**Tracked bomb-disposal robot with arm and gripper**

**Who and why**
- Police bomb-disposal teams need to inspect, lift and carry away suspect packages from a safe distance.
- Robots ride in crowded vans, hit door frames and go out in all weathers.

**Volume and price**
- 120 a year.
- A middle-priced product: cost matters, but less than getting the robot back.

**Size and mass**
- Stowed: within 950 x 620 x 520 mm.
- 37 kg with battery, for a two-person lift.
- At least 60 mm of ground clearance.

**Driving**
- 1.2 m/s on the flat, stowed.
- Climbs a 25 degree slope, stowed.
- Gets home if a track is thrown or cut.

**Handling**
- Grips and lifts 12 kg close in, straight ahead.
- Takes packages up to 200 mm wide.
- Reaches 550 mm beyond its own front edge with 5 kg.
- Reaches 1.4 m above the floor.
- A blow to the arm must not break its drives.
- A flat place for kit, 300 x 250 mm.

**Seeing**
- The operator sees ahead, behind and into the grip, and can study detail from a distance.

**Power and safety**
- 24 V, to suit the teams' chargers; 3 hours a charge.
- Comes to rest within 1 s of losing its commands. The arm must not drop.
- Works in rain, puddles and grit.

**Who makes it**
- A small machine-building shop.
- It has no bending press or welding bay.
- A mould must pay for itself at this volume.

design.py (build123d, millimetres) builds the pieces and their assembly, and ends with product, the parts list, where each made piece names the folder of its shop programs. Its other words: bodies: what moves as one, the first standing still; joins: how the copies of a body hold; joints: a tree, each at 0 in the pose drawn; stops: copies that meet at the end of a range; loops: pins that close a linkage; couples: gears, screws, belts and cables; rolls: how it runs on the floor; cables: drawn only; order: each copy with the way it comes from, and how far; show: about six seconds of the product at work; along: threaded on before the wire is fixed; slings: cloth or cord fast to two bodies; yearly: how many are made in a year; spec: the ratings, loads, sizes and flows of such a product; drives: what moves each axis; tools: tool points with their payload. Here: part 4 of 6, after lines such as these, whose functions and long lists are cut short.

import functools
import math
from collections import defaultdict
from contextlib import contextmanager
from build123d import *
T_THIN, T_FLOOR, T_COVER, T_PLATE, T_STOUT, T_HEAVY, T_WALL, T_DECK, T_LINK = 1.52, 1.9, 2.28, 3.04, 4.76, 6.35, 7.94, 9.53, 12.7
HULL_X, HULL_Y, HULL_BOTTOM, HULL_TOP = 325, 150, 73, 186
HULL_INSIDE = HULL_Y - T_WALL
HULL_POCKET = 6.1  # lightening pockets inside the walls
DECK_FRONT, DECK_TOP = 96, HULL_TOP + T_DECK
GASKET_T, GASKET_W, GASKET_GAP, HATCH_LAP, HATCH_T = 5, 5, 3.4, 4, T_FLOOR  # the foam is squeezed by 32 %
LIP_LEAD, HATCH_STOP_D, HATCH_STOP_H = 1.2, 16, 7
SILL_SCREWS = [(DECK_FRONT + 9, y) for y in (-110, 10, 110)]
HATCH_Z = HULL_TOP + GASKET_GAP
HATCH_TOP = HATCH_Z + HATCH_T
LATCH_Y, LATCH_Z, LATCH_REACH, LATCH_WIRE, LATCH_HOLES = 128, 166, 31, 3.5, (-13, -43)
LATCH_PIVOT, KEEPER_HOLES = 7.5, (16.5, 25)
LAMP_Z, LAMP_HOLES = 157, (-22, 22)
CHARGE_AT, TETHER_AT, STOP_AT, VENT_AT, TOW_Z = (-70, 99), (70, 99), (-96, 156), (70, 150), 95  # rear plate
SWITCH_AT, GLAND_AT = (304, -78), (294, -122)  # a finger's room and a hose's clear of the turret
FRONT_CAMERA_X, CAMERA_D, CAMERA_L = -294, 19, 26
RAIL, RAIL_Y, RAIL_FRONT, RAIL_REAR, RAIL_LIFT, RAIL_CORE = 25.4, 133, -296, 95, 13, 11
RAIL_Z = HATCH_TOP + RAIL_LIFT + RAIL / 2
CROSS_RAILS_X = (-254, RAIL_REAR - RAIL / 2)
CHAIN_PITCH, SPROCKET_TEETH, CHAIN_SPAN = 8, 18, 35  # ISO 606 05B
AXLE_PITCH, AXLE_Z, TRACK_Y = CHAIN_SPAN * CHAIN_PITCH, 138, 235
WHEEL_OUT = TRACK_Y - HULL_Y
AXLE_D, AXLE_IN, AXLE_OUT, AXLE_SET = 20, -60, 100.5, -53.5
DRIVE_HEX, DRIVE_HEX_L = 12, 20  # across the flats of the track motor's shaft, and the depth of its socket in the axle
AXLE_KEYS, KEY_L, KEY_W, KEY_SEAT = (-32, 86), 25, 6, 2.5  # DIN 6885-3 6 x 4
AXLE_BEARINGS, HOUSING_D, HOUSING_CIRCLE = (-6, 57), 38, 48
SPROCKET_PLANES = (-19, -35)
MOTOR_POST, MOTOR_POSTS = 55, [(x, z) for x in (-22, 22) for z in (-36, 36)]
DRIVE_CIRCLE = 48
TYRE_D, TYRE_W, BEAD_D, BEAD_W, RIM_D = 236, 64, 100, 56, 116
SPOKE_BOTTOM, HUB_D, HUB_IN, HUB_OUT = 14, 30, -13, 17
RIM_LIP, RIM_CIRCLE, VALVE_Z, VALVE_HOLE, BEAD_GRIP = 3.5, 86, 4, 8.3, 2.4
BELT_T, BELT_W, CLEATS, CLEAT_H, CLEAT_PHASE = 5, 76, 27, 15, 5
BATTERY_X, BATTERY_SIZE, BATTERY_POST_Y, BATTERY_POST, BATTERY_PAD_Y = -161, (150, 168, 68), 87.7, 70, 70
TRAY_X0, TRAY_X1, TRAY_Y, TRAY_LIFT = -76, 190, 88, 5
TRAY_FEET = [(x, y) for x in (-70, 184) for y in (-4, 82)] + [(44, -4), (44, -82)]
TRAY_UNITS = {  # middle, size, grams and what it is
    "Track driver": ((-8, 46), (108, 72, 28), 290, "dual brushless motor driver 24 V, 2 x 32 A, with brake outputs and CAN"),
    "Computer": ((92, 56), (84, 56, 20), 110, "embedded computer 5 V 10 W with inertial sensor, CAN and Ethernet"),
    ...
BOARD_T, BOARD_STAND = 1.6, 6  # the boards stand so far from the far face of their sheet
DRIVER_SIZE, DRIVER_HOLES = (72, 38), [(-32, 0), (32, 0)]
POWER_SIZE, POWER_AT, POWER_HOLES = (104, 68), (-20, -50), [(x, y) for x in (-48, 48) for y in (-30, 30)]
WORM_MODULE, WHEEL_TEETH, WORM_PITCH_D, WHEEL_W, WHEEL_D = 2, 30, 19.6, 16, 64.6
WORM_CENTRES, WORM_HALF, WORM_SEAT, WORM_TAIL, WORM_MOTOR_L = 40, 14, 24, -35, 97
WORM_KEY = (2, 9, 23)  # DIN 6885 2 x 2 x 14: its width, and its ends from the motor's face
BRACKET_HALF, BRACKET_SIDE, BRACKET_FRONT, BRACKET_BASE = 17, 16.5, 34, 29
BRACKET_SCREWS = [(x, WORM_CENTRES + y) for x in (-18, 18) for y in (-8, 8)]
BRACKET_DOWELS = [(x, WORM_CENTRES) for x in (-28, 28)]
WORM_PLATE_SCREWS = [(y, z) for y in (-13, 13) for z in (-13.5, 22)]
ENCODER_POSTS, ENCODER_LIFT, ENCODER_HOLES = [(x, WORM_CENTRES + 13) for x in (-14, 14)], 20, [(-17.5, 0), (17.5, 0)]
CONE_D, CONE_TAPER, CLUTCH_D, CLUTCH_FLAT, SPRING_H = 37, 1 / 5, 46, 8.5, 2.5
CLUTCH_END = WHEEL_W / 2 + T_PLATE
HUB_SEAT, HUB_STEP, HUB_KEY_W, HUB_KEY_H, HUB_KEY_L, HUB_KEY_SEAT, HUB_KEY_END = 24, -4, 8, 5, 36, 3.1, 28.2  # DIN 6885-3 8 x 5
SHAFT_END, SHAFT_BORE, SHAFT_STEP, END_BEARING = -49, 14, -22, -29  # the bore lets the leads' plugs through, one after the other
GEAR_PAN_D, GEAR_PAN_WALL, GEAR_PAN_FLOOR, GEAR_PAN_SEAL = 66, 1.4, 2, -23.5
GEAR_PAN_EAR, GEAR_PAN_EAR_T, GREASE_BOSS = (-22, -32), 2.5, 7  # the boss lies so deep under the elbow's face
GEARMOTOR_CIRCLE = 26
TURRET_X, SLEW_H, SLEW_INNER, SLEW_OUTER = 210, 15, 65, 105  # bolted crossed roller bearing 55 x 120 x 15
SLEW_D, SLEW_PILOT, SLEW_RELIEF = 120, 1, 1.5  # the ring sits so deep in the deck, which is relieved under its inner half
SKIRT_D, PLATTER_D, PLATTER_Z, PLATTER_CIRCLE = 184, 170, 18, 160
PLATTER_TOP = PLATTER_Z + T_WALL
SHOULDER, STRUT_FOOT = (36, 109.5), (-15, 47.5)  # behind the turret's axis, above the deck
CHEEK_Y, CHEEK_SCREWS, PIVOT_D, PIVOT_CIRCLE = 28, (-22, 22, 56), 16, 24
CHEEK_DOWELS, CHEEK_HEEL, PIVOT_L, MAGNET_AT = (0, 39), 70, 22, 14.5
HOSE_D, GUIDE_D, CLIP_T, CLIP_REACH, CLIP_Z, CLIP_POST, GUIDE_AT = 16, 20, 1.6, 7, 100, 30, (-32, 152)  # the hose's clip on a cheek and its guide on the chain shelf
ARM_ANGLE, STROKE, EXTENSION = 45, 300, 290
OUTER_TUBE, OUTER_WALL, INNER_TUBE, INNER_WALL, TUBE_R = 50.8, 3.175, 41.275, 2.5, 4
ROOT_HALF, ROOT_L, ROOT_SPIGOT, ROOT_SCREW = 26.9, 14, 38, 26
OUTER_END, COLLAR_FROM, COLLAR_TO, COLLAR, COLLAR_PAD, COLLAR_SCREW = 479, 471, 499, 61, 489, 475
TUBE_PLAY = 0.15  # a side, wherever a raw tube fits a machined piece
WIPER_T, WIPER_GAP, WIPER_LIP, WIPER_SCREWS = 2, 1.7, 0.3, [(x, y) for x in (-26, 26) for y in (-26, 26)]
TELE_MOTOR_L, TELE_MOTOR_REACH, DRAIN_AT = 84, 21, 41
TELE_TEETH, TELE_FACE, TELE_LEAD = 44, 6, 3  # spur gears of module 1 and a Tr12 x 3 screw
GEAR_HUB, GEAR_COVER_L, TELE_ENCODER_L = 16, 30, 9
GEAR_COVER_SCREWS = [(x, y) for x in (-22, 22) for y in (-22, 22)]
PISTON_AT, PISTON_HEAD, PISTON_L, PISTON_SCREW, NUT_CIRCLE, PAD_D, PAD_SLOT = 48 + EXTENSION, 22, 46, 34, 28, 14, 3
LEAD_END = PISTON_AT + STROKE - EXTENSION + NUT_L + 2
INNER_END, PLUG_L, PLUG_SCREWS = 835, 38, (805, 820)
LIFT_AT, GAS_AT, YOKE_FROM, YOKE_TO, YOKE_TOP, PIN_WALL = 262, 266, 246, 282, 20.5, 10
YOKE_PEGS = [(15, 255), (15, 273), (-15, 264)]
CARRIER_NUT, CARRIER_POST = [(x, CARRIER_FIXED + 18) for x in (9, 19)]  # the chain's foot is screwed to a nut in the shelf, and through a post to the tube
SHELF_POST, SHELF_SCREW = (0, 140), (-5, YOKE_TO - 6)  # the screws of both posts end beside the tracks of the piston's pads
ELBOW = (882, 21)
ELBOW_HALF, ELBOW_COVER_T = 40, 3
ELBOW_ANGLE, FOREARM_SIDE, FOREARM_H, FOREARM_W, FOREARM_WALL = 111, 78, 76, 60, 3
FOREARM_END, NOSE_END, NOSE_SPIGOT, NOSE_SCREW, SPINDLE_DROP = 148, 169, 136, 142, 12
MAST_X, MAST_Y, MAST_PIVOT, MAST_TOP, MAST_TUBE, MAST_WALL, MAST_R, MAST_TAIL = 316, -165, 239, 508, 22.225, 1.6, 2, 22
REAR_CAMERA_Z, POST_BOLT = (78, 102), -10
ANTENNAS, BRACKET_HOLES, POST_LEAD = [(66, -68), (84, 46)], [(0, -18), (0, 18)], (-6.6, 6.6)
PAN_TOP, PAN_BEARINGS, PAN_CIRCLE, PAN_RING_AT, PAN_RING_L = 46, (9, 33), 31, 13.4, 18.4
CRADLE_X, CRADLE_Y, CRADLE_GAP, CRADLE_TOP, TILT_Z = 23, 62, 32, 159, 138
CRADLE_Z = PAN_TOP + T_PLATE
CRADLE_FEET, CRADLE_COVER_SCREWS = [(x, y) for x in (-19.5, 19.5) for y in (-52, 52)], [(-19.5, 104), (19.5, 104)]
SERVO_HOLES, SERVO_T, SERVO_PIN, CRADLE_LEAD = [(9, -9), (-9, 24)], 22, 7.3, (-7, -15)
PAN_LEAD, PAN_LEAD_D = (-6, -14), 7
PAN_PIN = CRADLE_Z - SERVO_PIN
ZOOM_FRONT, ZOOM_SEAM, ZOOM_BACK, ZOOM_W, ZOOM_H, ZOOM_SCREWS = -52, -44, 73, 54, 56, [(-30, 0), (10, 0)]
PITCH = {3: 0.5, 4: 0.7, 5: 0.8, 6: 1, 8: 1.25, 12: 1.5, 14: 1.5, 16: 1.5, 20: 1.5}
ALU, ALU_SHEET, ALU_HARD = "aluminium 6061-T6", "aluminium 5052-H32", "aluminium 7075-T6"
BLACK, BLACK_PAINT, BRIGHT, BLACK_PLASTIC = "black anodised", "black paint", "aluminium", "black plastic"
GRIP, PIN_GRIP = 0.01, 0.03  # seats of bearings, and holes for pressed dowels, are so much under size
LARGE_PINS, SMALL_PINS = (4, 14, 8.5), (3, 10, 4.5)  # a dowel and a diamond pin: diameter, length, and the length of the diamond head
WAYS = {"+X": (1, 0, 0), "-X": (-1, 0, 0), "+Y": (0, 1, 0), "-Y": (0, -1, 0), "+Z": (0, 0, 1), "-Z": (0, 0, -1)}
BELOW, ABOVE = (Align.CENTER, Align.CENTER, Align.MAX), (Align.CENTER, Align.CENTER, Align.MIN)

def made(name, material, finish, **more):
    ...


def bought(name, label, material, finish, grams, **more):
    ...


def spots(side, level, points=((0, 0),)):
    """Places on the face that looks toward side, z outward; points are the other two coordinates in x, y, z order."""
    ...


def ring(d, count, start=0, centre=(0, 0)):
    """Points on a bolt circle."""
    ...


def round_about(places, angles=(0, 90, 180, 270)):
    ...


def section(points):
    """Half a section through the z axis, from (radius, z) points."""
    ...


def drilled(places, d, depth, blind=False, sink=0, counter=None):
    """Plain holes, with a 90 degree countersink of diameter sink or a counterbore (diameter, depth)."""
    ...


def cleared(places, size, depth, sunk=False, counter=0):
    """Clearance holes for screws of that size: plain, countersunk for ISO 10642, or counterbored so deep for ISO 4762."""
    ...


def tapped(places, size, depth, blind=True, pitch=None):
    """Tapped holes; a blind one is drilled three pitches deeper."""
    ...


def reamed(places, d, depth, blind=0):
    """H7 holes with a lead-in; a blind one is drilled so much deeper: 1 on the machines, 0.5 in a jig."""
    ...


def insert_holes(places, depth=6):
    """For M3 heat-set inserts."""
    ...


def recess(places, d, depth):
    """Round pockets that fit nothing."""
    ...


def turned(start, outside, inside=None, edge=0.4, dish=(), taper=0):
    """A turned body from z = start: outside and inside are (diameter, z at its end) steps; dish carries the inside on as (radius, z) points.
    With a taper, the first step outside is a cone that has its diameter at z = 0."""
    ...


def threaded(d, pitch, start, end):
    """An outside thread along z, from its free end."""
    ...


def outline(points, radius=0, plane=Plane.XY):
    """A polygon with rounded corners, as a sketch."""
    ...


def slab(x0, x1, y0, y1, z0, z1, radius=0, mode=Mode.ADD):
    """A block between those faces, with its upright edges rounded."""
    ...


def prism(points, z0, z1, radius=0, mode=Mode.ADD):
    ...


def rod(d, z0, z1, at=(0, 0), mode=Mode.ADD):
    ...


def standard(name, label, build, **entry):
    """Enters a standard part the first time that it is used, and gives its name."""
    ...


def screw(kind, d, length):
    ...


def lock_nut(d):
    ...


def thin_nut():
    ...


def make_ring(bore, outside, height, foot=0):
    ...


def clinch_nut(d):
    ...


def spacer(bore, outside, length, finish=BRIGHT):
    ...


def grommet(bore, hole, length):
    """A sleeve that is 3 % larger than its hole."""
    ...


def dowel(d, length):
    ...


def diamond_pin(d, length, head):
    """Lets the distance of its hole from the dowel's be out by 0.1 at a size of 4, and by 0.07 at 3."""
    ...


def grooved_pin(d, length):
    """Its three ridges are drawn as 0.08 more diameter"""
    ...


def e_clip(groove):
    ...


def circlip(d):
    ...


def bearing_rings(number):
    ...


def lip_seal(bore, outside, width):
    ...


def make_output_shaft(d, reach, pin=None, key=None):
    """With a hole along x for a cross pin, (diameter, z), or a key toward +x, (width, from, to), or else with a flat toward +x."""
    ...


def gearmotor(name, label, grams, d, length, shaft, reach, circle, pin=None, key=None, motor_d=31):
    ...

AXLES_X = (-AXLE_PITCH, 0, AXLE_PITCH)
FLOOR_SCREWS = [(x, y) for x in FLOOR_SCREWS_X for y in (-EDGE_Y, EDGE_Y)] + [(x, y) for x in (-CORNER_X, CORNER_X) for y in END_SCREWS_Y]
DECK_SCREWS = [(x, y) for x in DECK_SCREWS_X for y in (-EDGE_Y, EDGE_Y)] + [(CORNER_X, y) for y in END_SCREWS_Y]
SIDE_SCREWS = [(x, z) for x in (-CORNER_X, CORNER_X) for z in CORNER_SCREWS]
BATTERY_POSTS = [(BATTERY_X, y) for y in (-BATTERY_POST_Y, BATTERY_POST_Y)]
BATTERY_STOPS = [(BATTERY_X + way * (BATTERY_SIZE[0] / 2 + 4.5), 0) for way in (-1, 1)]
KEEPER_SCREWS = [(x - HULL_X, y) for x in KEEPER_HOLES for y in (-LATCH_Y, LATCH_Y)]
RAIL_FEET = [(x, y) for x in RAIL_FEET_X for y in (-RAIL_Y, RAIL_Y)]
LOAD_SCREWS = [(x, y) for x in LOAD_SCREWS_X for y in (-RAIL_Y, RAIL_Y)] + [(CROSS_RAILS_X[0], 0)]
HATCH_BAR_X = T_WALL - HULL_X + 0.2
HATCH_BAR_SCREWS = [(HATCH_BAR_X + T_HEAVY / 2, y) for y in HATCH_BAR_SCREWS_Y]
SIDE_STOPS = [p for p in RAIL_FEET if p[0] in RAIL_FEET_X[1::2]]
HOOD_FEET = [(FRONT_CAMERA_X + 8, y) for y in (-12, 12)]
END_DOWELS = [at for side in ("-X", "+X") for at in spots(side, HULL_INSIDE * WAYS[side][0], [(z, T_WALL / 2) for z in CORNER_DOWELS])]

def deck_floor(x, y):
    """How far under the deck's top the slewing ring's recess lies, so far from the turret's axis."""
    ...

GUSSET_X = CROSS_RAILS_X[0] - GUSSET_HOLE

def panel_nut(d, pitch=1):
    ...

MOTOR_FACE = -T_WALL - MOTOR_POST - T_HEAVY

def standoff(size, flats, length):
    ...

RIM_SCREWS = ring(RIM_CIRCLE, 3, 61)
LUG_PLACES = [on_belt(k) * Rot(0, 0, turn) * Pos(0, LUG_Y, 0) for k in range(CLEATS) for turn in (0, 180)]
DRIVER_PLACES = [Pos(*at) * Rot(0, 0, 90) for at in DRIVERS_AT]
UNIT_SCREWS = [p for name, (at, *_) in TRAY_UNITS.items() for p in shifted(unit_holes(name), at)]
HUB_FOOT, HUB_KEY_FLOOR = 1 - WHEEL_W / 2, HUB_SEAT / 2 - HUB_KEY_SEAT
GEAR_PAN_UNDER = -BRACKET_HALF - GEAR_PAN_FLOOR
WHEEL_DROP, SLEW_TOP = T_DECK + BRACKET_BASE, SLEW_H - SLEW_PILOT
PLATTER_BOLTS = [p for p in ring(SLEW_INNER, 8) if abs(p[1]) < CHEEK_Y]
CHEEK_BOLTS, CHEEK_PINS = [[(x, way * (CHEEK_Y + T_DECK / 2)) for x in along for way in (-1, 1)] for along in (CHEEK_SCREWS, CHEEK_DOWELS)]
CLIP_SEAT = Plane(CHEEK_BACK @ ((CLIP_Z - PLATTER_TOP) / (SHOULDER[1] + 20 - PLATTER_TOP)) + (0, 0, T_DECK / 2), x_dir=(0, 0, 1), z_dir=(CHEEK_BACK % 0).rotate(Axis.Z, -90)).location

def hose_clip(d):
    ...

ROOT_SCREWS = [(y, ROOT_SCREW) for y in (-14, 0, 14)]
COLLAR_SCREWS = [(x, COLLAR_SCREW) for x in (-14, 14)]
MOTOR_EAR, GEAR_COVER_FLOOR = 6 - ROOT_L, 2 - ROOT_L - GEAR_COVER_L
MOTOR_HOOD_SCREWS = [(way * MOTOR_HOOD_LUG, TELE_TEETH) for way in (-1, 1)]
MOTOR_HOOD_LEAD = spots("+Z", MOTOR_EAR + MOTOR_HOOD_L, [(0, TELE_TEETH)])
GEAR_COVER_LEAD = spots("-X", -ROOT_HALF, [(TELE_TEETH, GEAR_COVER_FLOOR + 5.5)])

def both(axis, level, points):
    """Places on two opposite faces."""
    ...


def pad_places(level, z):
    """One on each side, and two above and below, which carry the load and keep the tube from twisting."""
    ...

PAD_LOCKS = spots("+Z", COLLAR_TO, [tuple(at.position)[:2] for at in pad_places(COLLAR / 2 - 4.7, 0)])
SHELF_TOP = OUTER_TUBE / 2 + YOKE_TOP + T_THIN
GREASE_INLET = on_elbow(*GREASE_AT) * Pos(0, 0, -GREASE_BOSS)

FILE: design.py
@bought("Mast pin", "quick-release pin 6 x 30 with a sprung ball and a ring of 25, stainless", "stainless steel 304", "stainless steel", 11.4)
def make_mast_pin():
    """Locks the mast, upright or folded. Its ring is folded aside; its sprung ball is drawn pressed in"""
    with BuildPart() as pin:
        turned(-37, [(6, 0), (10, 2), (6, 10)], edge=0.6)
        with Locations((-11.75, 0, 7.25)):
            Torus(11.75, 0.75)
    return pin.part


@bought("Rear camera", "rear-view camera in a wedge housing, colour with infrared, 12 V 1 W, IP67", "aluminium", BLACK_PAINT, 70)
def make_rear_camera():
    with BuildPart() as camera:
        extrude(outline([(0, 70), (44, 70), (72, 112), (34, 136), (0, 112)], 2, Plane.XZ), 15, both=True)
        recess([Plane((58, 0, 91), z_dir=(42, 0, -28)).location], 18, 3)
        tapped(spots("-X", 0, [(0, z) for z in REAR_CAMERA_Z]), 4, 10)
    return camera.part


@made("Pan post", ALU, BLACK)
def make_pan_post():
    """z = 0 is the top of the mast. The head's lead comes up in the tube's corner and through the post to the slip ring's fixed half."""
    low, top = PAN_BEARINGS[0], PAN_BEARINGS[1] + 5
    with BuildPart() as post:
        turned(-20, [(MAST_TUBE - 2 * MAST_WALL - 2 * TUBE_PLAY, 0), (42, 5), (27, low), (25, low + 4), (14, PAN_BEARINGS[1]), (12, top), (11.5, top + 1.1), (12, CRADLE_Z - 0.5)])
        reamed(spots("+Z", CRADLE_Z - 0.5), 6, 10, blind=1)
        reamed(round_about(spots("+X", 6, [(0, PAN_PIN)]), [45]), 2, 12)
        cleared(spots("-Y", MAST_WALL - MAST_TUBE / 2, [(0, POST_BOLT)]), 4, MAST_TUBE - 2 * MAST_WALL)
        tapped(spots("+Z", 5, BRACKET_HOLES), 3, 5, blind=False)
        recess(spots("-Z", -20, [POST_LEAD]), 7, 20)
        drilled(spots("-Z", 0, [POST_LEAD]), 4, low + 4)
    return post.part


@made("Antenna bracket", ALU_SHEET, BRIGHT)
def make_antenna_bracket():
    with BuildPart() as bracket:
        with BuildSketch():
            Circle(23)
            for x, y in ANTENNAS:
                SlotCenterPoint((x / 2, y / 2), (x, y), 20)
        extrude(amount=T_PLATE)
        recess(spots("+Z", T_PLATE), 27.3, T_PLATE)
        cleared(spots("+Z", T_PLATE, BRACKET_HOLES), 3, T_PLATE, sunk=True)
        drilled(spots("+Z", T_PLATE, ANTENNAS), 12.2, T_PLATE)
    return bracket.part


@bought("Antenna base", "antenna base, TNC, M12 x 1 stud", "brass", "chrome", 35)
def make_antenna_base():
    with BuildPart() as base:
        turned(-8, [(12, 0), (18, 42)], edge=1)
        threaded(12, 1, -8, 0)
        tapped(spots("+Z", 42), 6, 10)
    return base.part


def make_whip(length, tip):
    with BuildPart() as whip:
        revolve(section([(0, -8), (3, -8), (3, 0), (7.5, 0), (7.5, 34), (4.5, 44), (3.5, 72), (tip, 74), (tip, length - 10), (2.6, length - 9), (2.6, length), (0, length)]), Axis.Z)
        threaded(6, PITCH[6], -8, 0)
    return whip.part


standard("Long antenna", "whip antenna 433 MHz, 330 long, M6", lambda: make_whip(330, 1.9), material="steel", finish="black rubber", grams=40)
standard("Short antenna", "whip antenna 1.4 GHz, 148 long, M6", lambda: make_whip(148, 2.4), material="steel", finish="black rubber", grams=22)


@made("Pan housing", ALU, BLACK)
def make_pan_housing():
    low, high = PAN_BEARINGS
    with BuildPart() as housing:
        turned(low, [(42, PAN_TOP)], [(32 - GRIP, low + 4), (31.05, high - 1), (18.5, high), (21 - GRIP, PAN_TOP)])
        tapped(spots("+Z", PAN_TOP, ring(PAN_CIRCLE, 4, 0)), 3, 6)
        drilled(round_about(spots("+X", 21, [(0, PAN_PIN)]), (45, 225)), 3, 11)
        drilled(spots("+Z", PAN_TOP, SERVO_HOLES[:1]), 3.2, 1.5, blind=True)  # clears the tip of the pan motor's screw
        drilled(spots("+Z", PAN_TOP, [PAN_LEAD]), PAN_LEAD_D, PAN_TOP - high + 3, blind=True)  # opens 20 mm2 of the slip ring's end face, where its 12 leads come out
    return housing.part


PAN_RING = "separate slip ring without bearings of its own, 14 x 31 x 18.4, 12 circuits of 1.5 A"
standard("Pan slip ring outer", PAN_RING, lambda: make_ring(23.1, 31, PAN_RING_L), material="ABS", finish=BLACK_PLASTIC, grams=12)
standard("Pan slip ring inner", PAN_RING, lambda: make_ring(14.05, 23, PAN_RING_L), material="brass", finish="brass", grams=16)


@made("Cradle base", ALU_SHEET, BLACK)
def make_cradle_base():
    with BuildPart() as base:
        slab(-CRADLE_X, CRADLE_X, -CRADLE_Y, CRADLE_Y, 0, T_PLATE, 1)
        drilled(spots("+Z", T_PLATE), 13, T_PLATE)
        drilled(spots("+Z", T_PLATE, [CRADLE_LEAD]), 6, T_PLATE)
        cleared(spots("+Z", T_PLATE, ring(PAN_CIRCLE, 4, 0)), 3, T_PLATE, sunk=True)
        cleared(spots("+Z", T_PLATE, CRADLE_FEET), 3, T_PLATE)
        tapped(spots("+Z", T_PLATE, SERVO_HOLES), 3, T_PLATE, blind=False)
    return base.part


SERVO = "worm gear motor 24 V 22 rpm, 1 N m, 46 x 32, shaft 6 mm with a cross hole, self-locking, with position sensor"


@bought("Head motor case", SERVO, "zinc", "grey paint", 125)
def make_head_motor_case():
    """The mounting face on z = 0, the shaft toward -z, the motor toward +y"""
    with BuildPart() as case:
        slab(-16, 16, -13, 33, 0, SERVO_T, 3)
        with Locations(Location((0, 33, 12.5), (-90, 0, 0))):
            Cylinder(12, 25, align=ABOVE)
        rod(6.1, 0, 8, mode=Mode.SUBTRACT)
        cleared(spots("+Z", SERVO_T, SERVO_HOLES), 3, SERVO_T)
    return case.part


standard("Head motor shaft", SERVO, lambda: make_output_shaft(6, 9.5, (2, SERVO_PIN)), material="steel", finish="steel", grams=5)
TILT_MOTOR = Plane((0, -CRADLE_GAP - 5, TILT_Z), x_dir=(-1, 0, 0), z_dir=(0, -1, 0)).location


@made("Cradle", "PA12", BLACK_PLASTIC)
def make_cradle():
    """The pan motor lies in its base and the tilt motor in its left arm."""
    with BuildPart() as cradle:
        extrude(outline([(-CRADLE_X, CRADLE_Z), (CRADLE_X, CRADLE_Z), (CRADLE_X, 69), (8.5, 83.5), (-8.5, 83.5), (-CRADLE_X, 69)], 0, Plane.XZ), CRADLE_GAP, both=True)
        for way in (-1, 1):
            slab(-CRADLE_X, CRADLE_X, *sorted((way * CRADLE_GAP, way * CRADLE_Y)), CRADLE_Z, CRADLE_TOP, 1)
            slab(-16.5, 16.5, *sorted((way * (CRADLE_GAP + 5), way * CRADLE_Y)), 77, CRADLE_TOP - 3, mode=Mode.SUBTRACT)
        extrude(outline([(-16.5, CRADLE_Z), (16.5, CRADLE_Z), (16.5, 72), (8, 80.5), (-8, 80.5), (-16.5, 72)], 0, Plane.XZ), CRADLE_Y - 3, both=True, mode=Mode.SUBTRACT)
        drilled([TILT_MOTOR], 7, 5)
        with Locations(TILT_MOTOR):  # lets the shaft's cross pin through
            Box(15, 2.8, 5, align=BELOW, mode=Mode.SUBTRACT)
        insert_holes([TILT_MOTOR * Pos(*p) for p in SERVO_HOLES], 5)
        drilled(spots("+Y", CRADLE_GAP + 5, [(0, TILT_Z)]), 6.3, 5)
        drilled(spots("+Y", CRADLE_GAP + 5, [(0, 96)]), 7, 5)
        drilled(spots("-Z", CRADLE_Z, CRADLE_FEET) + both("Y", CRADLE_Y, CRADLE_COVER_SCREWS), 2.3, 10)
    return cradle.part


@made("Cradle cover", ALU_SHEET, BLACK)
def make_cradle_cover():
    with BuildPart() as cover:
        slab(-CRADLE_X, CRADLE_X, CRADLE_Z + 8, CRADLE_TOP, 0, T_THIN, 1)
        cleared(spots("+Z", T_THIN, CRADLE_COVER_SCREWS), 3, T_THIN)
    return cover.part


@made("Camera tray", "PA12", "#d2d3d5 plastic")
def make_camera_tray():
    """About the tilt axis, y."""
    inner, low = ZOOM_W / 2 + 0.2, -ZOOM_H / 2
    with BuildPart() as tray:
        extrude(outline([(-42, low - 3), (20, low - 3), (20, 18), (-42, 18)], 4, Plane.XZ), CRADLE_GAP - 0.4, both=True)
        slab(-43, 21, -inner, inner, low, 19, mode=Mode.SUBTRACT)
        drilled(spots("-Y", 0.4 - CRADLE_GAP), 6.1, CRADLE_GAP - 0.4 - inner)
        slab(-7.3, 7.3, -CRADLE_GAP, -inner - 1.2, -1.05, 1.05, mode=Mode.SUBTRACT)  # takes the cross pin of the tilt motor's shaft
        insert_holes(spots("+Y", CRADLE_GAP - 0.4), CRADLE_GAP - 0.4 - inner)
        cleared(spots("-Z", low - 3, ZOOM_SCREWS), 3, 3, sunk=True)
    return tray.part


ZOOM = "zoom box camera 22x, colour with infrared, 12 V 4 W"


@bought("Zoom camera", ZOOM, "aluminium", "#c9cacb paint", 290)
def make_zoom_camera():
    with BuildPart() as camera:
        with BuildSketch(Plane.YZ.offset(ZOOM_FRONT)):
            RectangleRounded(ZOOM_W, ZOOM_H, 6)
        extrude(amount=ZOOM_BACK - ZOOM_FRONT)
        chamfer(camera.faces().sort_by(Axis.X)[0].edges(), 2)
        with BuildSketch(Plane.YZ.offset(ZOOM_SEAM)):  # the seam behind the bezel
            Rectangle(ZOOM_W + 2, ZOOM_H + 2)
            RectangleRounded(ZOOM_W - 1.2, ZOOM_H - 1.2, 5.4, mode=Mode.SUBTRACT)
        extrude(amount=0.8, mode=Mode.SUBTRACT)
        recess(spots("-X", ZOOM_FRONT), 44, 10)
        tapped(spots("-Z", -ZOOM_H / 2, ZOOM_SCREWS), 3, 7)
    return camera.part


@bought("Zoom lens", ZOOM, "glass", BLACK_PLASTIC, 30)
def make_zoom_lens():
    with BuildPart() as lens:
        turned(0, [(44, 9)], [(0, 3), (28, 6), (38, 9)], edge=1)
        revolve(section([(0, 3), (13, 3), (9, 4.6), (4, 5.6), (0, 5.8)]), Axis.Z)
    return lens.part


# ---------------------------------------------------------------- how it goes together
# Every screw and thin nut in a metal thread is set with medium threadlocker. The faces between the hull's plates, and those under
# covers, hoods, gear pans and outside screw heads, take a film of flange sealant. Gears and screws are greased; the gear pans are packed

PLACES, BODIES, JOINS, JOINTS, LOOPS, COUPLES, DRIVES = defaultdict(list), {"hull": []}, [], [], [], [], []
ORDER, STOPS, TYRES, STRUT_FRAMES, bench = [], [], {}, {}, [(Pos(), "hull")]
steps = [ORDER]


def xyz(vector):
    return [round(v, 4) for v in vector]


def point(*at):
    """A point of the present station, in the robot's frame."""
    return xyz((bench[-1][0] * Pos(*at)).position)


def direction(way):
    return xyz(Vector(point(*(1000 * v for v in WAYS.get(way, way)))).sub(Vector(point(0, 0, 0))).normalized())


@contextmanager
def station(frame=Pos(), body=None):
    """Places and ways inside are given in this frame, and the copies belong to this body."""
    bench.append((bench[-1][0] * frame, body or bench[-1][1]))
    yield
    bench.pop()


def step(copies, way, travel, **more):
    how = {"path": [[round(v * far, 3) for v in direction(w)] for w, far in way]} if isinstance(way, list) else {"from": direction(way), "travel": travel} if way else {}
    steps[-1].append({"put": copies, **how, **more})


@contextmanager
def group(name, way, travel=0, **more):
    """What is put inside is built aside, and then comes from that way."""
    steps.append([])
    yield
    built = steps.pop()
    steps[-1].append({"group": name, "steps": built})
    step(["@" + name], way, travel, **more)


def copy(name, at=Pos(), body=None):
    PLACES[name].append(bench[-1][0] * at)
    BODIES.setdefault(body or bench[-1][1], []).append(label := f"{name}-{len(PLACES[name])}")
    return label


def put(name, at=Pos(), way=None, travel=0, body=None, **more):
    """One step: one copy, or one at each of a list of places."""
    copies = [copy(name, place, body) for place in (at if isinstance(at, list) else [at])]
    step(copies, way, travel, **more)
    return copies if isinstance(at, list) else copies[0]


def put_unit(parts, way=None, travel=0):
    """The parts of one bought unit, each as (name, place, body)."""
    step(copies := [copy(*part) for part in parts], way, travel)
    return copies


def along_z(name, places, travel):
    """Copies that each come along their own z, in one step for each direction."""
    ways = defaultdict(list)
    for at in places:
        ways[tuple(xyz(at.z_axis.direction))].append(at)
    return [label for way, some in ways.items() for label in put(name, some, way, travel)]


def screws(kind, d, length, places):
    return along_z(screw(kind, d, length), places, length + 1)


def set_screws(d, length, places, tip):
    """Set screws whose tips lie so deep under the places."""
    return along_z(screw("Set", d, length), [at * Pos(0, 0, length - tip) for at in places], tip + 1)


def tapping_screws(places):
    return along_z("Tapping screw 2.9x9.5", places, 11)


def inserts(places, host):
    join(along_z("Insert M3", places, 32), host)


def fit_grommet(at, host, *sizes):
    join(along_z(grommet(*sizes), at, sizes[2] + 1), host)


def join(a, b, how="press"):
    JOINS.extend([one, b, how] for one in (a if isinstance(a, list) else [a]))


def bearing(number, z, housing, turning, way, travel):
    """A bearing from z up, pressed into its housing if one is named; gives the inner ring."""
    outer, inner = bearing_rings(number)
    outer, inner = put_unit([(outer, Pos(0, 0, z), None), (inner, Pos(0, 0, z), turning)], way, travel)
    if housing:
        join(outer, housing)
    return inner


def cross_pin(d, length, z, held, travel, body=None):
    """A grooved pin along x through a hub and its shaft."""
    join(held, put(grooved_pin(d, length), Pos(-length / 2, 0, z) * Rot(0, 90, 0), "+X", travel, body))


def locating_pins(d, length, head, places, host):
    """Presses in a dowel at the first place, and at the second a diamond pin with its lands across the line between the two."""
    first, second = places
    clocked = Plane(second.position, x_dir=second.position - first.position, z_dir=second.z_axis.direction).location
    join(along_z(dowel(d, length), [first], 10) + along_z(diamond_pin(d, length, head), [clocked], 10), host)


def joint(name, kind, on, at, axis, moves=None, **more):
    JOINTS.append({"name": name, "type": kind, "on": on, "moves": moves or name, "at": point(*at), "axis": direction(axis), **more})


def board(name, at, points, host):
    """A board on self-clinching standoffs; at is on the far face of the sheet."""
    with station(at):
        join(put("Board standoff", [Pos(*p) for p in points], "-Z", BOARD_STAND + 2), host)
        put(name, Pos(0, 0, BOARD_STAND), "+Z", 30)
        screws("Cap", 3, 6, spots("+Z", BOARD_STAND + BOARD_T, points))


def panel_part(name, at, d, wall, pitch=1):
    with station(at):
        part = put(name, Pos(), "+Z", 25)
        put(panel_nut(d, pitch), Pos(0, 0, -wall - 3), "-Z", 20)
    return part


def pin_clips(half):
    for side in (1, -1):
        put(e_clip(9), Pos(0, 0, side * (half + 0.55) - 0.55), "-X", 14)


SIDES = {"left": Pos(), "right": Rot(0, 0, 180)}
SIDE_FACE = Plane((0, -HULL_INSIDE, 0), x_dir=(1, 0, 0), z_dir=(0, -1, 0)).location
END_FACE = Plane((T_WALL - HULL_X, 0, 0), x_dir=(0, -1, 0), z_dir=(-1, 0, 0)).location
WHEEL_NAMES = {"left": ("front", "middle", "rear"), "right": ("rear", "middle", "front")}
WHEEL_TURNS = (9, 8, 4)  # sprocket teeth by which each wheel stands turned


def build_hull():
    put("Hull side", SIDE_FACE)
    for name, turn, way in (("Front plate", SIDES["left"], "-X"), ("Rear plate", SIDES["right"], "+X")):
        with station(turn * END_FACE), group(name.lower(), way, 20):
            plate = put(name)
            fit_grommet(spots("-Z", 0, [(0, LAMP_Z)]), plate, 2, 6, 7)
            for edge in (END_DOWELS[:2], END_DOWELS[2:]):
                locating_pins(*SMALL_PINS, [at * Pos(0, 0, -6) for at in edge], plate)
            bar, *lenses = put_unit([("Lamp bar", Pos(0, LAMP_Z, T_WALL), None)] + [("Lamp lens", Pos(x, LAMP_Z, T_WALL + 12), None) for x in (-21, 0, 21)], "+Z", 20)
            join(lenses, bar)
            screws("Button", 3, 8, spots("-Z", HULL_POCKET, [(x, LAMP_Z) for x in LAMP_HOLES]))
            if name == "Rear plate":
                for part, at, d in (("Charging socket", CHARGE_AT, 16), ("Panel socket", TETHER_AT, 12), ("Vent plug", VENT_AT, 12)):
                    panel_part(part, Pos(*at, T_WALL), d, T_WALL - HULL_POCKET)
                put("Towing eye", Pos(0, TOW_Z, T_WALL), "+Z", 15)
                put(thin_nut(), Pos(0, TOW_Z, -4), "-Z", 8)
                continue
            for y in (-LATCH_Y, LATCH_Y):
                put_unit([(part, Pos(y, LATCH_Z, T_WALL) * Rot(0, 0, 90), None) for part in ("Latch base", "Latch lever")], "+Z", 25)
                screws("Button", 4, 12, spots("-Z", 0, [(y, LATCH_Z + z) for z in LATCH_HOLES]))
    put("Right hull side", SIDES["right"] * SIDE_FACE, "+Y", 20)
    for turn in SIDES.values():
        screws("Button", 4, 16, [turn * SIDE_FACE * at for at in spots("+Z", T_WALL, SIDE_SCREWS)])


def wheel_station(side, k):
    return SIDES[side] * SIDE_FACE * Pos(AXLES_X[k], AXLE_Z, T_WALL)


def wheel_body(side, k):
    return f"{side} {WHEEL_NAMES[side][k]} wheel"


def wheel_turn(k):
    return Rot(0, 0, WHEEL_TURNS[k] * 360 / SPROCKET_TEETH)


def build_axle(side, k):
    """The axle is pushed in from outside, through its sprockets. Gives the sprockets."""
    body, planes = wheel_body(side, k), (SPROCKET_PLANES[:1], SPROCKET_PLANES, SPROCKET_PLANES[1:])[k]
    with station(wheel_station(side, k)):
        joint(body, "hinge", "hull", (0, 0, WHEEL_OUT), "+Z" if side == "left" else "-Z")
        sprockets = put("Sprocket", [wheel_turn(k) * Pos(0, 0, z) for z in planes], "+Y", 80, body)
        with group(body + " axle", "+Z", 70):
            housing = put("Axle housing")
            rings = [bearing(6804, z, housing, body, way, 20) for z, way in zip(AXLE_BEARINGS, ("-Z", "+Z"))]
            join(put(lip_seal(25, 32, 4), Pos(0, 0, AXLE_BEARINGS[1] + 8), "+Z", 8), housing)
            with station(wheel_turn(k), body):
                join(rings, put("Axle", Pos(), "+Z", 135))
                put(circlip(20), Pos(0, 0, AXLE_BEARINGS[0] - 1.2), "-Z", 58)
                put("Key", [Pos(AXLE_D / 2 - KEY_SEAT, 0, middle) for middle in AXLE_KEYS], "+X", 6)
        screws("Cap", 4, 12, spots("+Z", 4, ring(HOUSING_CIRCLE, 4, 45)))
        with station(wheel_turn(k), body):
            set_screws(4, 4, spots("+X", 15.5, [(0, z - 8) for z in planes]), 4)
    return sprockets


def build_drive_train():
    sprockets = {}
    for side in SIDES:
        sprockets[side, 0] = build_axle(side, 0)
        body = wheel_body(side, 0)
        with station(wheel_station(side, 0)):
            with group(side + " motor", [("-Z", 28), ("+Y", 110)]):
                motor = put_unit([("Track motor case", Pos(0, 0, MOTOR_FACE), None), ("Track motor shaft", Pos(0, 0, MOTOR_FACE) * wheel_turn(0), body)])
                put("Motor plate", Pos(0, 0, MOTOR_FACE), "+Z", 32)
                screws("Button", 5, 14, spots("+Z", MOTOR_FACE + T_HEAVY, ring(DRIVE_CIRCLE, 4)))
                put(standoff(5, 9, MOTOR_POST), [Pos(*p, -T_WALL - MOTOR_POST) for p in MOTOR_POSTS], "+Z", 10)
                screws("Cap", 5, 16, spots("-Z", MOTOR_FACE, MOTOR_POSTS))
            screws("Sunk", 5, 16, spots("+Z", 0, MOTOR_POSTS))
            with station(wheel_turn(0), body):
                set_screws(4, 4, spots("-X", -AXLE_D / 2, [(0, AXLE_SET)]), (AXLE_D - DRIVE_HEX) / 2)
            DRIVES.append({"joint": body, "by": motor, "rated": 20, "peak": 50, "speed": 640, "brake": True})
    for side in SIDES:
        for k in (1, 2):
            sprockets[side, k] = build_axle(side, k)
            with station(wheel_station(side, k - 1)):
                chain = put("Roller chain", Pos(0, 0, SPROCKET_PLANES[k - 1]), in_place="wound")
            COUPLES.append({"follows": wheel_body(side, k), "drive": wheel_body(side, k - 1), "between": [sprockets[side, k][0], sprockets[side, k - 1][-1]], "belt": chain})


def build_electrics():
    under = HULL_BOTTOM - T_FLOOR
    panel_part("Stop button", SIDES["right"] * END_FACE * Pos(*STOP_AT, T_WALL), 16, T_WALL - HULL_POCKET)
    put("Floor", Pos(0, 0, under), "-Z", 10)
    screws("Button", 4, 8, spots("-Z", under, FLOOR_SCREWS))
    put(standoff(4, 7, BATTERY_POST), [Pos(*p, HULL_BOTTOM) for p in BATTERY_POSTS], "+Z", 120)
    put(standoff(4, 7, 30), [Pos(*p, HULL_BOTTOM) for p in BATTERY_STOPS], "+Z", 120)
    screws("Button", 4, 10, spots("-Z", under, BATTERY_POSTS + BATTERY_STOPS))
    put("Battery", Pos(BATTERY_X, 0, HULL_BOTTOM), "+Z", 120)
    with station(Pos(BATTERY_X, 0, HULL_BOTTOM + BATTERY_POST)), group("battery clamp", "+Z", 50):
        clamp = put("Battery clamp")
        join(put("Battery pad", [Pos(0, way * BATTERY_PAD_Y, 0) for way in (-1, 1)], "-Z", 5), clamp, "glue")
    screws("Cap", 4, 10, spots("+Z", HULL_BOTTOM + BATTERY_POST + T_PLATE, BATTERY_POSTS))
    put(spacer(3.2, 6, TRAY_LIFT), [Pos(*p, HULL_BOTTOM) for p in TRAY_FEET], "+Z", 10)
    with station(Pos(0, 0, HULL_BOTTOM + TRAY_LIFT)), group("tray", "+Z", 115):
        tray = put("Tray")
        join(put(clinch_nut(3), [Pos(*p, T_THIN) for p in TRAY_FEET], "+Z", 5), tray)
        for name, (at, *_) in TRAY_UNITS.items():
            put(name, Pos(*at, T_THIN), "+Z", 40)
        screws("Button", 3, 6, spots("-Z", 0, UNIT_SCREWS))
        board("Power board", Pos(*POWER_AT), POWER_HOLES, tray)
        for at in DRIVER_PLACES:
            board("Joint driver", at, DRIVER_HOLES, tray)
    screws("Button", 3, 10, spots("-Z", under, TRAY_FEET))


WORM_MOTOR = "planetary gear motor 32 mm, 24 V 50 W, 35:1, 90 rpm, 4.6 N m, keyed shaft, with spring brake 2.5 W and encoder"


def build_worm_drive(name, travel):
    """Worm and motor in their bracket. Gives the worm."""
    worm_body, axis = name + " worm", Pos(0, WORM_CENTRES, 0) * Rot(0, 90, 0)
    joint(worm_body, "hinge", bench[-1][1], (0, WORM_CENTRES, 0), "+X")
    with group(name + " drive", "-Z", travel):
        bracket = put("Worm bracket")
        locating_pins(*LARGE_PINS, spots("+Z", BRACKET_BASE - 6, BRACKET_DOWELS), bracket)
        with station(axis):
            with group(worm_body, "-Z", 70):
                worm = put("Worm", body=worm_body)
                join([bearing(7001, z, None, worm_body, w, 12) for z, w in ((WORM_SEAT, "+Z"), (-WORM_SEAT - 8, "-Z"))], worm)
            put("Worm spacer", Pos(), "-Z", 6)
            with station(Pos(0, 0, WORM_TAIL - T_STOUT)), group(name + " motor", "-Z", 26):
                case, shaft = gearmotor("Worm motor", WORM_MOTOR, 410, 32, WORM_MOTOR_L, 8, WORM_KEY[2] + 1, GEARMOTOR_CIRCLE, key=WORM_KEY)
                motor = put_unit([(case, Rot(0, 0, 45), None), (shaft, Pos(), worm_body)])
                put("Worm motor plate", Pos(), "+Z", 26)
                screws("Sunk", 3, 10, spots("+Z", T_STOUT, ring(GEARMOTOR_CIRCLE, 4)))
            screws("Cap", 3, 10, spots("-Z", WORM_TAIL - T_STOUT, [(-z, y) for y, z in WORM_PLATE_SCREWS]))
    # 4.6 N m x 30 x 0.43; the driver's 4 A set the peak. The brake holds the load, however well the worm is greased.
    DRIVES.append({"joint": name, "by": motor, "rated": 58, "peak": 68, "speed": 18, "brake": True})
    return worm


def build_clutch(name, worm, shaft, travel, turn=0):
    """Wheel and cone are held in mesh while the shaft, its key at that angle, is pushed through; the rest goes on from the shaft's free end."""
    with group(name + " wheel", [("-Y", 4.5), ("-Z", 70)]):
        put("Clutch cone", Rot(0, 0, turn))
        wheel = put("Worm wheel", Rot(0, 0, 180 / WHEEL_TEETH), "-Z", 18)
    with station(Rot(0, 0, turn)):
        shaft = put(shaft, Pos(), "+Z", travel)
        put("Clutch key", Pos(HUB_KEY_FLOOR, 0, HUB_KEY_END - HUB_KEY_L / 2), "-Z", 80)
        under = Rot(180, 0, 0)
        put("Clutch plate", under * Pos(0, 0, WHEEL_W / 2), "-Z", 45)
        put("Disc spring", under * Pos(0, 0, CLUTCH_END), "-Z", 42)
        put("Clutch nut", under * Pos(0, 0, CLUTCH_END + SPRING_H), "-Z", 40)
        join(put("Seal race", Pos(0, 0, END_BEARING), "-Z", 30), shaft, "glue")
    COUPLES.append({"follows": name + " worm", "drive": name, "ratio": WHEEL_TEETH, "between": [worm, wheel]})
    return shaft

def fit_gear_pan(name):
    with group(name + " gear pan", "-Z", 80):
        pan = put("Gear pan")
        join(put(lip_seal(20, 28, 4), Pos(0, 0, GEAR_PAN_SEAL) * Rot(180, 0, 0), "-Z", 6), pan)
    screws("Cap", 3, 6, spots("-Z", BRACKET_BASE - GEAR_PAN_EAR_T, [GEAR_PAN_EAR]))


def fit_encoder(level, shaft, turning, length):
    with station(Pos(0, 0, level) * Rot(180, 0, 0)):
        join(put_unit([("Encoder case", Pos(), None), ("Encoder ring", Pos(), turning)], "+Z", 14)[1], shaft, "glue")
        screws("Cap", 3, length, spots("+Z", 7, ENCODER_HOLES))


@made("Encoder plate", ALU_SHEET, BRIGHT)
def make_encoder_plate():
    with BuildPart() as plate:
        prism([(-23, -14), (23, -14), (19, WORM_CENTRES + 18), (-19, WORM_CENTRES + 18)], 0, T_PLATE, 4)
        recess(spots("+Z", T_PLATE), 19, T_PLATE)
        cleared(spots("+Z", T_PLATE, ENCODER_POSTS), 3, T_PLATE)
        tapped(spots("+Z", T_PLATE, ENCODER_HOLES), 3, T_PLATE, blind=False)
    return plate.part


TURRET = Pos(TURRET_X, 0, DECK_TOP)
UPRIGHT = Rot(90, 0, 0)  # a plate's y up and its z to the left


def build_turret():
    with group("rear deck", "+Z", 110):
        deck = put("Rear deck", Pos(0, 0, HULL_TOP))
        put("Hatch sill", Pos(0, 0, HULL_TOP - T_PLATE), "-Z", 5)
        screws("Button", 3, 8, spots("-Z", HULL_TOP - T_PLATE, SILL_SCREWS))
        panel_part("Main switch", Pos(*SWITCH_AT, DECK_TOP), 16, 3)
        gland = panel_part("Cable gland", Pos(*GLAND_AT, DECK_TOP), 20, 3, PITCH[20])
        join(put("Gland insert", Pos(*GLAND_AT, DECK_TOP + 18), "+Z", 14), gland)
        with station(TURRET):
            joint("turret", "hinge", "hull", (0, 0, 0), "+Z", range=[-180, 45])
            join(put(lip_seal(40, 52, 7), Pos(0, 0, -SLEW_RELIEF - 7), "+Z", 10), deck)
            with station(Pos(0, 0, -WHEEL_DROP)):
                worm = build_worm_drive("turret", 30)
            screws("Sunk", 5, 16, [at for p in BRACKET_SCREWS for at in spots("+Z", -deck_floor(*p), [p])])
            put_unit([("Slewing ring outer", Pos(0, 0, -SLEW_PILOT), None), ("Slewing ring inner", Pos(0, 0, -SLEW_PILOT), "turret")], "+Z", 20)
            screws("Cap", 5, 16, spots("+Z", SLEW_TOP - 5.4, ring(SLEW_OUTER, 8)))
            with station(Pos(0, 0, -WHEEL_DROP)):
                with station(body="turret"):
                    shaft = build_clutch("turret", worm, "Turret shaft", 110)
                    join(put("Turret cable seal", Pos(0, 0, WHEEL_DROP + PLATTER_Z + 2), "+Z", 13), shaft)
                fit_gear_pan("turret")
                along_z("Pan nipple", [GREASE_INLET], 13)
                level = GEAR_PAN_UNDER - ENCODER_LIFT
                put(spacer(3.2, 6, ENCODER_LIFT), [Pos(*p, level) for p in ENCODER_POSTS], "-Z", 10)
                put("Encoder plate", Pos(0, 0, level - T_PLATE), "-Z", 16)
                screws("Cap", 3, 30, spots("-Z", level - T_PLATE, ENCODER_POSTS))
                fit_encoder(level - T_PLATE, shaft, "turret", 10)
            with station(body="turret"):
                with group("platter", "+Z", 25):
                    platter = put("Platter", Pos(0, 0, PLATTER_Z))
                    for k in (0, 1):
                        locating_pins(*LARGE_PINS, spots("+Z", PLATTER_Z + 0.5, CHEEK_PINS[k::2]), platter)
                    put("Cheek", [Pos(0, y, 0) * UPRIGHT for y in (-CHEEK_Y, CHEEK_Y + T_DECK)], "+Z", 20)
                    screws("Sunk", 6, 16, spots("-Z", PLATTER_Z, CHEEK_BOLTS))
                    put("Turret skirt", Pos(), "-Z", 25)
                    screws("Button", 4, 12, spots("+Z", PLATTER_TOP, ring(PLATTER_CIRCLE, 8, 22.5)))
                screws("Cap", 5, 20, spots("+Z", PLATTER_TOP, PLATTER_BOLTS))
    screws("Button", 4, 16, spots("+Z", DECK_TOP, DECK_SCREWS))


def build_hatch():
    top = RAIL_Z + RAIL / 2
    # Its rear edge is pushed under the lip with the front raised, and the front is let down with its bar behind the front plate.
    with group("hatch", [("-X", HATCH_LAP + 0.5), ("+Z", 60)], turn={"at": [DECK_FRONT + LIP_LEAD, 0, HATCH_TOP], "axis": [0, 1, 0], "angle": 1.7}):
        hatch = put("Hatch", Pos(0, 0, HATCH_Z))
        fit_grommet(spots("-Z", HATCH_Z, [(FRONT_CAMERA_X + 12, 0)]), hatch, 2, 6, 3)
        join(along_z(clinch_nut(4), spots("-Z", HATCH_Z, KEEPER_SCREWS), 5), hatch)
        join(put("Hatch gasket", Pos(0, 0, HATCH_Z - GASKET_T), "-Z", 5), hatch, "glue")
        with station(Pos(FRONT_CAMERA_X, 0, HATCH_TOP)):
            inserts(spots("-Y", -17, [(-4, 30)]), put("Front camera hood", Pos(), "+Z", 10))
            put("Bullet camera", spots("-X", -18, [(0, 30)])[0], "-X", 30)
            set_screws(3, 8, spots("-Y", -17, [(-4, 30)]), 17 - CAMERA_D / 2)
        tapping_screws(spots("-Z", HATCH_Z, HOOD_FEET))
        put(spacer(4.3, 10, RAIL_LIFT, BLACK), [Pos(*p, HATCH_TOP) for p in RAIL_FEET], "+Z", 5)
        with group("load deck", "+Z", 70):
            put("Cross rail", [Pos(x, 0, RAIL_Z) * UPRIGHT for x in CROSS_RAILS_X])
            for y, side in ((-RAIL_Y, "-Y"), (RAIL_Y, "+Y")):
                put("Side rail", Plane((0, y, RAIL_Z), x_dir=(0, 1, 0), z_dir=(1, 0, 0)).location, side, 10)
                screws("Cap", 5, 30, spots(side, y + math.copysign(RAIL_CORE / 2, y), [(x, RAIL_Z) for x in CROSS_RAILS_X]))
            put("Load plate", Pos(0, 0, top), "+Z", 5)
            put("Gusset", [Pos(GUSSET_X, -RAIL_Y, top), Pos(GUSSET_X, RAIL_Y, top + T_THIN) * Rot(180, 0, 0)], "+Z", 5)
            screws("Button", 4, 16, spots("+Z", top + T_THIN, LOAD_SCREWS + [(GUSSET_X, y) for y in (-RAIL_Y, RAIL_Y)]))
        put("Hatch stop", [Pos(*p, HATCH_Z) for p in SIDE_STOPS], "-Z", 10)
        screws("Button", 4, 30, spots("-Z", HATCH_Z, [p for p in RAIL_FEET if p not in SIDE_STOPS]))
        screws("Cap", 4, 40, spots("-Z", HATCH_Z - HATCH_STOP_H, SIDE_STOPS))
        put("Hatch bar", Plane((HATCH_BAR_X, 0, HATCH_Z), x_dir=(0, 1, 0), z_dir=(1, 0, 0)).location, "-Z", 10)
        along_z("Black screw M3x8", spots("+Z", HATCH_TOP, HATCH_BAR_SCREWS), 9)
    put("Latch keeper", [Pos(-HULL_X, y, HATCH_TOP) for y in (-LATCH_Y, LATCH_Y)], [((10, 0, -7), 2.6), ((7, 0, 10), 25)], turn={"at": [-HULL_X - LATCH_PIVOT, 0, LATCH_Z + LATCH_REACH], "axis": [0, -1, 0], "angle": 55})
    screws("Button", 4, 6, spots("+Z", HATCH_TOP + 1.5, KEEPER_SCREWS))


def build_tracks():
    for side, turn in SIDES.items():
        for k in range(3):
            with station(wheel_station(side, k) * wheel_turn(k) * Pos(0, 0, WHEEL_OUT), wheel_body(side, k)):
                with group(wheel_body(side, k), "+Z", 60):
                    barrel = put("Rim barrel")
                    join(put("Tyre valve", Pos(BEAD_D / 2, 0, VALVE_Z) * Rot(0, -90, 0), "-X", 10), barrel)
                    TYRES[wheel_body(side, k)] = put("Tyre", Pos(), "+Z", 50)
                    join(TYRES[wheel_body(side, k)], barrel)
                    put("Rim", Pos(), "+Z", 48)
                    screws("Button", 5, 12, spots("-Z", SPOKE_BOTTOM - RIM_LIP, RIM_SCREWS))
                put("Hub washer", Pos(0, 0, HUB_OUT), "+Z", 10)
                screws("Button", 8, 16, spots("+Z", HUB_OUT + 4))
        # The belt gets its lugs on the bench, is pulled over the soft tyres, and is tensioned by blowing them up.
        with station(Pos((turn * Pos(0, -TRACK_Y, AXLE_Z)).position)):
            belt = put("Track carcass", in_place="wound")
            join(put("Track belt", in_place="wound"), belt, "overmould")
            for at in LUG_PLACES:
                with station(at):
                    put("Guide lug", Pos(0, 0, -BELT_T) * Rot(0, 180, 0), "+Y", 22)
            along_z("Track screw", LUG_PLACES, 15)
        COUPLES.append({"follows": wheel_body(side, 2), "drive": wheel_body(side, 0), "between": [TYRES[wheel_body(side, k)] for k in (2, 0)], "belt": belt})


ARM = TURRET * Pos(SHOULDER[0], 0, SHOULDER[1]) * Plane(origin=(0, 0, 0), x_dir=Vector(-1, 0, 0).rotate(Axis.Y, ARM_ANGLE), z_dir=(0, 1, 0)).location
ALONG = Rot(0, 90, 0)  # z along a link
ELBOW_FRAME = ARM * Pos(*ELBOW)
FOREARM = ELBOW_FRAME * Pos(0, 0, FOREARM_SIDE) * Rot(0, 0, -ELBOW_ANGLE)
HAND = FOREARM * Pos(0, -SPINDLE_DROP, 0)
ON_COVER = Pos(0, 0, -ELBOW_HALF) * Rot(0, 0, -ARM_ANGLE) * Rot(0, 180, 0)
EYE = ELBOW_FRAME * ON_COVER
HOSE_CLIP = Pos(0, -CHEEK_Y, 0) * UPRIGHT * CLIP_SEAT * Pos(0, 0, CLIP_POST)
HOSE_GUIDE = Plane((GUIDE_AT[0], SHELF_TOP, GUIDE_AT[1]), x_dir=(1, 0, 0), z_dir=(0, 1, 0)).location


def build_telescope():
    joint("telescope", "slide", "upper arm", (0, 0, COLLAR_PAD), "+Z", "inner arm", range=[-EXTENSION, STROKE - EXTENSION])
    joint("lead screw", "hinge", "upper arm", (0, 0, 0), "+Z")
    joint("telescope motor", "hinge", "upper arm", (0, TELE_TEETH, 0), "+Z")
    half = OUTER_TUBE / 2
    put("Outer tube")
    put("Strut yoke", Pos(), "-Z", YOKE_TO)
    screws("Button", 5, 8, both("X", COLLAR / 2, YOKE_PEGS))
    with station(Pos(0, 0, PISTON_AT), "inner arm"), group("slide", "+Z", OUTER_END + 40):
        put("Piston")
        nut, lead = put_unit([("Lead nut", Pos(), None), ("Lead screw", Pos(0, 0, -PISTON_AT) * Rot(0, 0, 90), "lead screw")], "-Z", 50)
        screws("Cap", 3, 12, spots("-Z", -5, ring(NUT_CIRCLE, 4, 45)))
        with station(Pos(0, 0, LEAD_END - PISTON_AT), "lead screw"):  # stops the nut 2 beyond the stroke; the root block does so at the other end
            put("Stop washer", Pos(), "+Z", 20)
            along_z(screw("Button", 5, 10), spots("+Z", 1), 28)
        put("Inner tube", Pos(0, 0, -PISTON_AT), "+Z", 30)
        screws("Sunk", 3, 8, round_about(spots("+X", INNER_TUBE / 2, [(0, PISTON_SCREW)])))
        along_z("Piston pad", pad_places(INNER_TUBE / 2 - 3.5, PISTON_HEAD / 2), 6)
    put("Collar", Pos(), "+Z", INNER_END - COLLAR_FROM + 5)
    screws("Button", 3, 8, both("Y", COLLAR / 2, COLLAR_SCREWS))
    along_z("Collar pad", pad_places(COLLAR / 2, COLLAR_PAD), 12)
    set_screws(3, 3, PAD_LOCKS, COLLAR_TO - COLLAR_PAD - PAD_D / 2)
    put("Wiper", Pos(0, 0, COLLAR_TO), "+Z", INNER_END - COLLAR_TO + 5)
    put("Wiper plate", Pos(0, 0, COLLAR_TO + WIPER_GAP), "+Z", INNER_END - COLLAR_TO + 5)
    screws("Button", 3, 8, spots("+Z", COLLAR_TO + WIPER_GAP + T_THIN, WIPER_SCREWS))
    motor_at = Pos(0, TELE_TEETH, 0)
    mesh = Rot(0, 0, 90 + 180 / TELE_TEETH)
    with group("arm root", "-Z", 80):
        root = put("Root block")
        rings = [bearing(708, -ROOT_L, root, "lead screw", "-Z", 10)]
        put(spacer(8.1, 12, ROOT_L + ROOT_SPIGOT - 14), Pos(0, 0, 7 - ROOT_L), "+Z", 50, "lead screw")  # the nut clamps through it, not through the balls
        rings.append(bearing(708, ROOT_SPIGOT - 7, root, "lead screw", "+Z", 10))
        with station(spots("-X", -MAGNET_AT)[0]):
            holder = put("Magnet holder", Pos(), "+Z", 18)
            join(holder, root, "glue")
            join(put("Shoulder encoder magnet", Pos(0, 0, -3), "+Z", 18), holder, "glue")
        join(along_z("Shoulder bush", both("X", ROOT_HALF, [(0, 0)]), 14), root)
        case, shaft = gearmotor("Telescope motor", "planetary gear motor 32 mm, 24 V 40 W, 13:1, 400 rpm, 0.85 N m", 300, 32, TELE_MOTOR_L, 8, TELE_MOTOR_REACH, GEARMOTOR_CIRCLE)
        with station(motor_at * Pos(0, 0, MOTOR_EAR)):
            motor = put_unit([(case, Rot(180, 0, 0), None), (shaft, mesh * Rot(180, 0, 0), "telescope motor")], "+Z", 24)
        screws("Sunk", 3, 10, spots("-Z", -ROOT_L, ring(GEARMOTOR_CIRCLE, 4, 45, (0, TELE_TEETH))))
    join(rings, lead)
    screws("Button", 4, 8, both("X", half, ROOT_SCREWS))
    fit_grommet(MOTOR_HOOD_LEAD, put("Motor hood", Pos(), "+Y", 40), 3, 9, 3)
    screws("Button", 3, 8, spots("+Z", MOTOR_EAR + 3, MOTOR_HOOD_SCREWS))
    gears = []
    for at, body in ((Rot(0, 0, 90), "lead screw"), (motor_at * mesh, "telescope motor")):
        with station(Pos(0, 0, -ROOT_L) * at, body):
            gears.append(put("Telescope gear", Pos(), "-Z", 30))
            set_screws(4, 5, spots("+X", 8.5, [(0, -12)]), 5)
    put(lock_nut(8), Pos(0, 0, -ROOT_L - GEAR_HUB) * Rot(180, 0, 0), "-Z", 13, "lead screw")
    join(put("Telescope encoder magnet", motor_at * Pos(0, 0, MOTOR_EAR - TELE_MOTOR_REACH - 2.5), "-Z", 6, "telescope motor"), motor[1], "glue")
    with group("gear cover", "-Z", GEAR_COVER_L + 1):
        cover = put("Gear cover")
        join(put("Telescope encoder", motor_at * Pos(0, 0, GEAR_COVER_FLOOR), "+Z", GEAR_COVER_L), cover, "glue")
        fit_grommet(GEAR_COVER_LEAD, cover, 2, 6, 3)
    along_z(screw("Cap", 3, 25), spots("-Z", -ROOT_L - 20, GEAR_COVER_SCREWS), 36)
    COUPLES.append({"follows": "lead screw", "drive": "telescope", "ratio": -360 / TELE_LEAD, "between": [lead, nut], "unit": True})
    COUPLES.append({"follows": "telescope motor", "drive": "lead screw", "ratio": -1, "between": gears[::-1]})
    DRIVES.append({"joint": "telescope", "by": motor, "rated": 700, "peak": 900, "speed": 20})  # 12 kg at full stroke take 600 N, most of it the pads' friction
    along_z(spacer(3.2, 6, YOKE_TOP, BLACK), spots("+Y", half, [CARRIER_POST, SHELF_POST]), 5)
    with group("chain shelf", "+Y", 10):
        shelf = put("Chain shelf", Pos(0, SHELF_TOP, 0) * UPRIGHT)
        join(along_z(clinch_nut(3), spots("-Y", SHELF_TOP - T_THIN, [CARRIER_NUT]), 5), shelf)
    screws("Button", 3, 25, spots("+Y", SHELF_TOP, [SHELF_POST]))
    screws("Button", 3, 8, spots("+Y", SHELF_TOP, [SHELF_SCREW]))
    put(hose_clip(GUIDE_D), HOSE_GUIDE, "+Y", 10)
    bolt(4, 10, HOSE_GUIDE * Pos(0, 0, CLIP_T), CLIP_T + T_THIN)
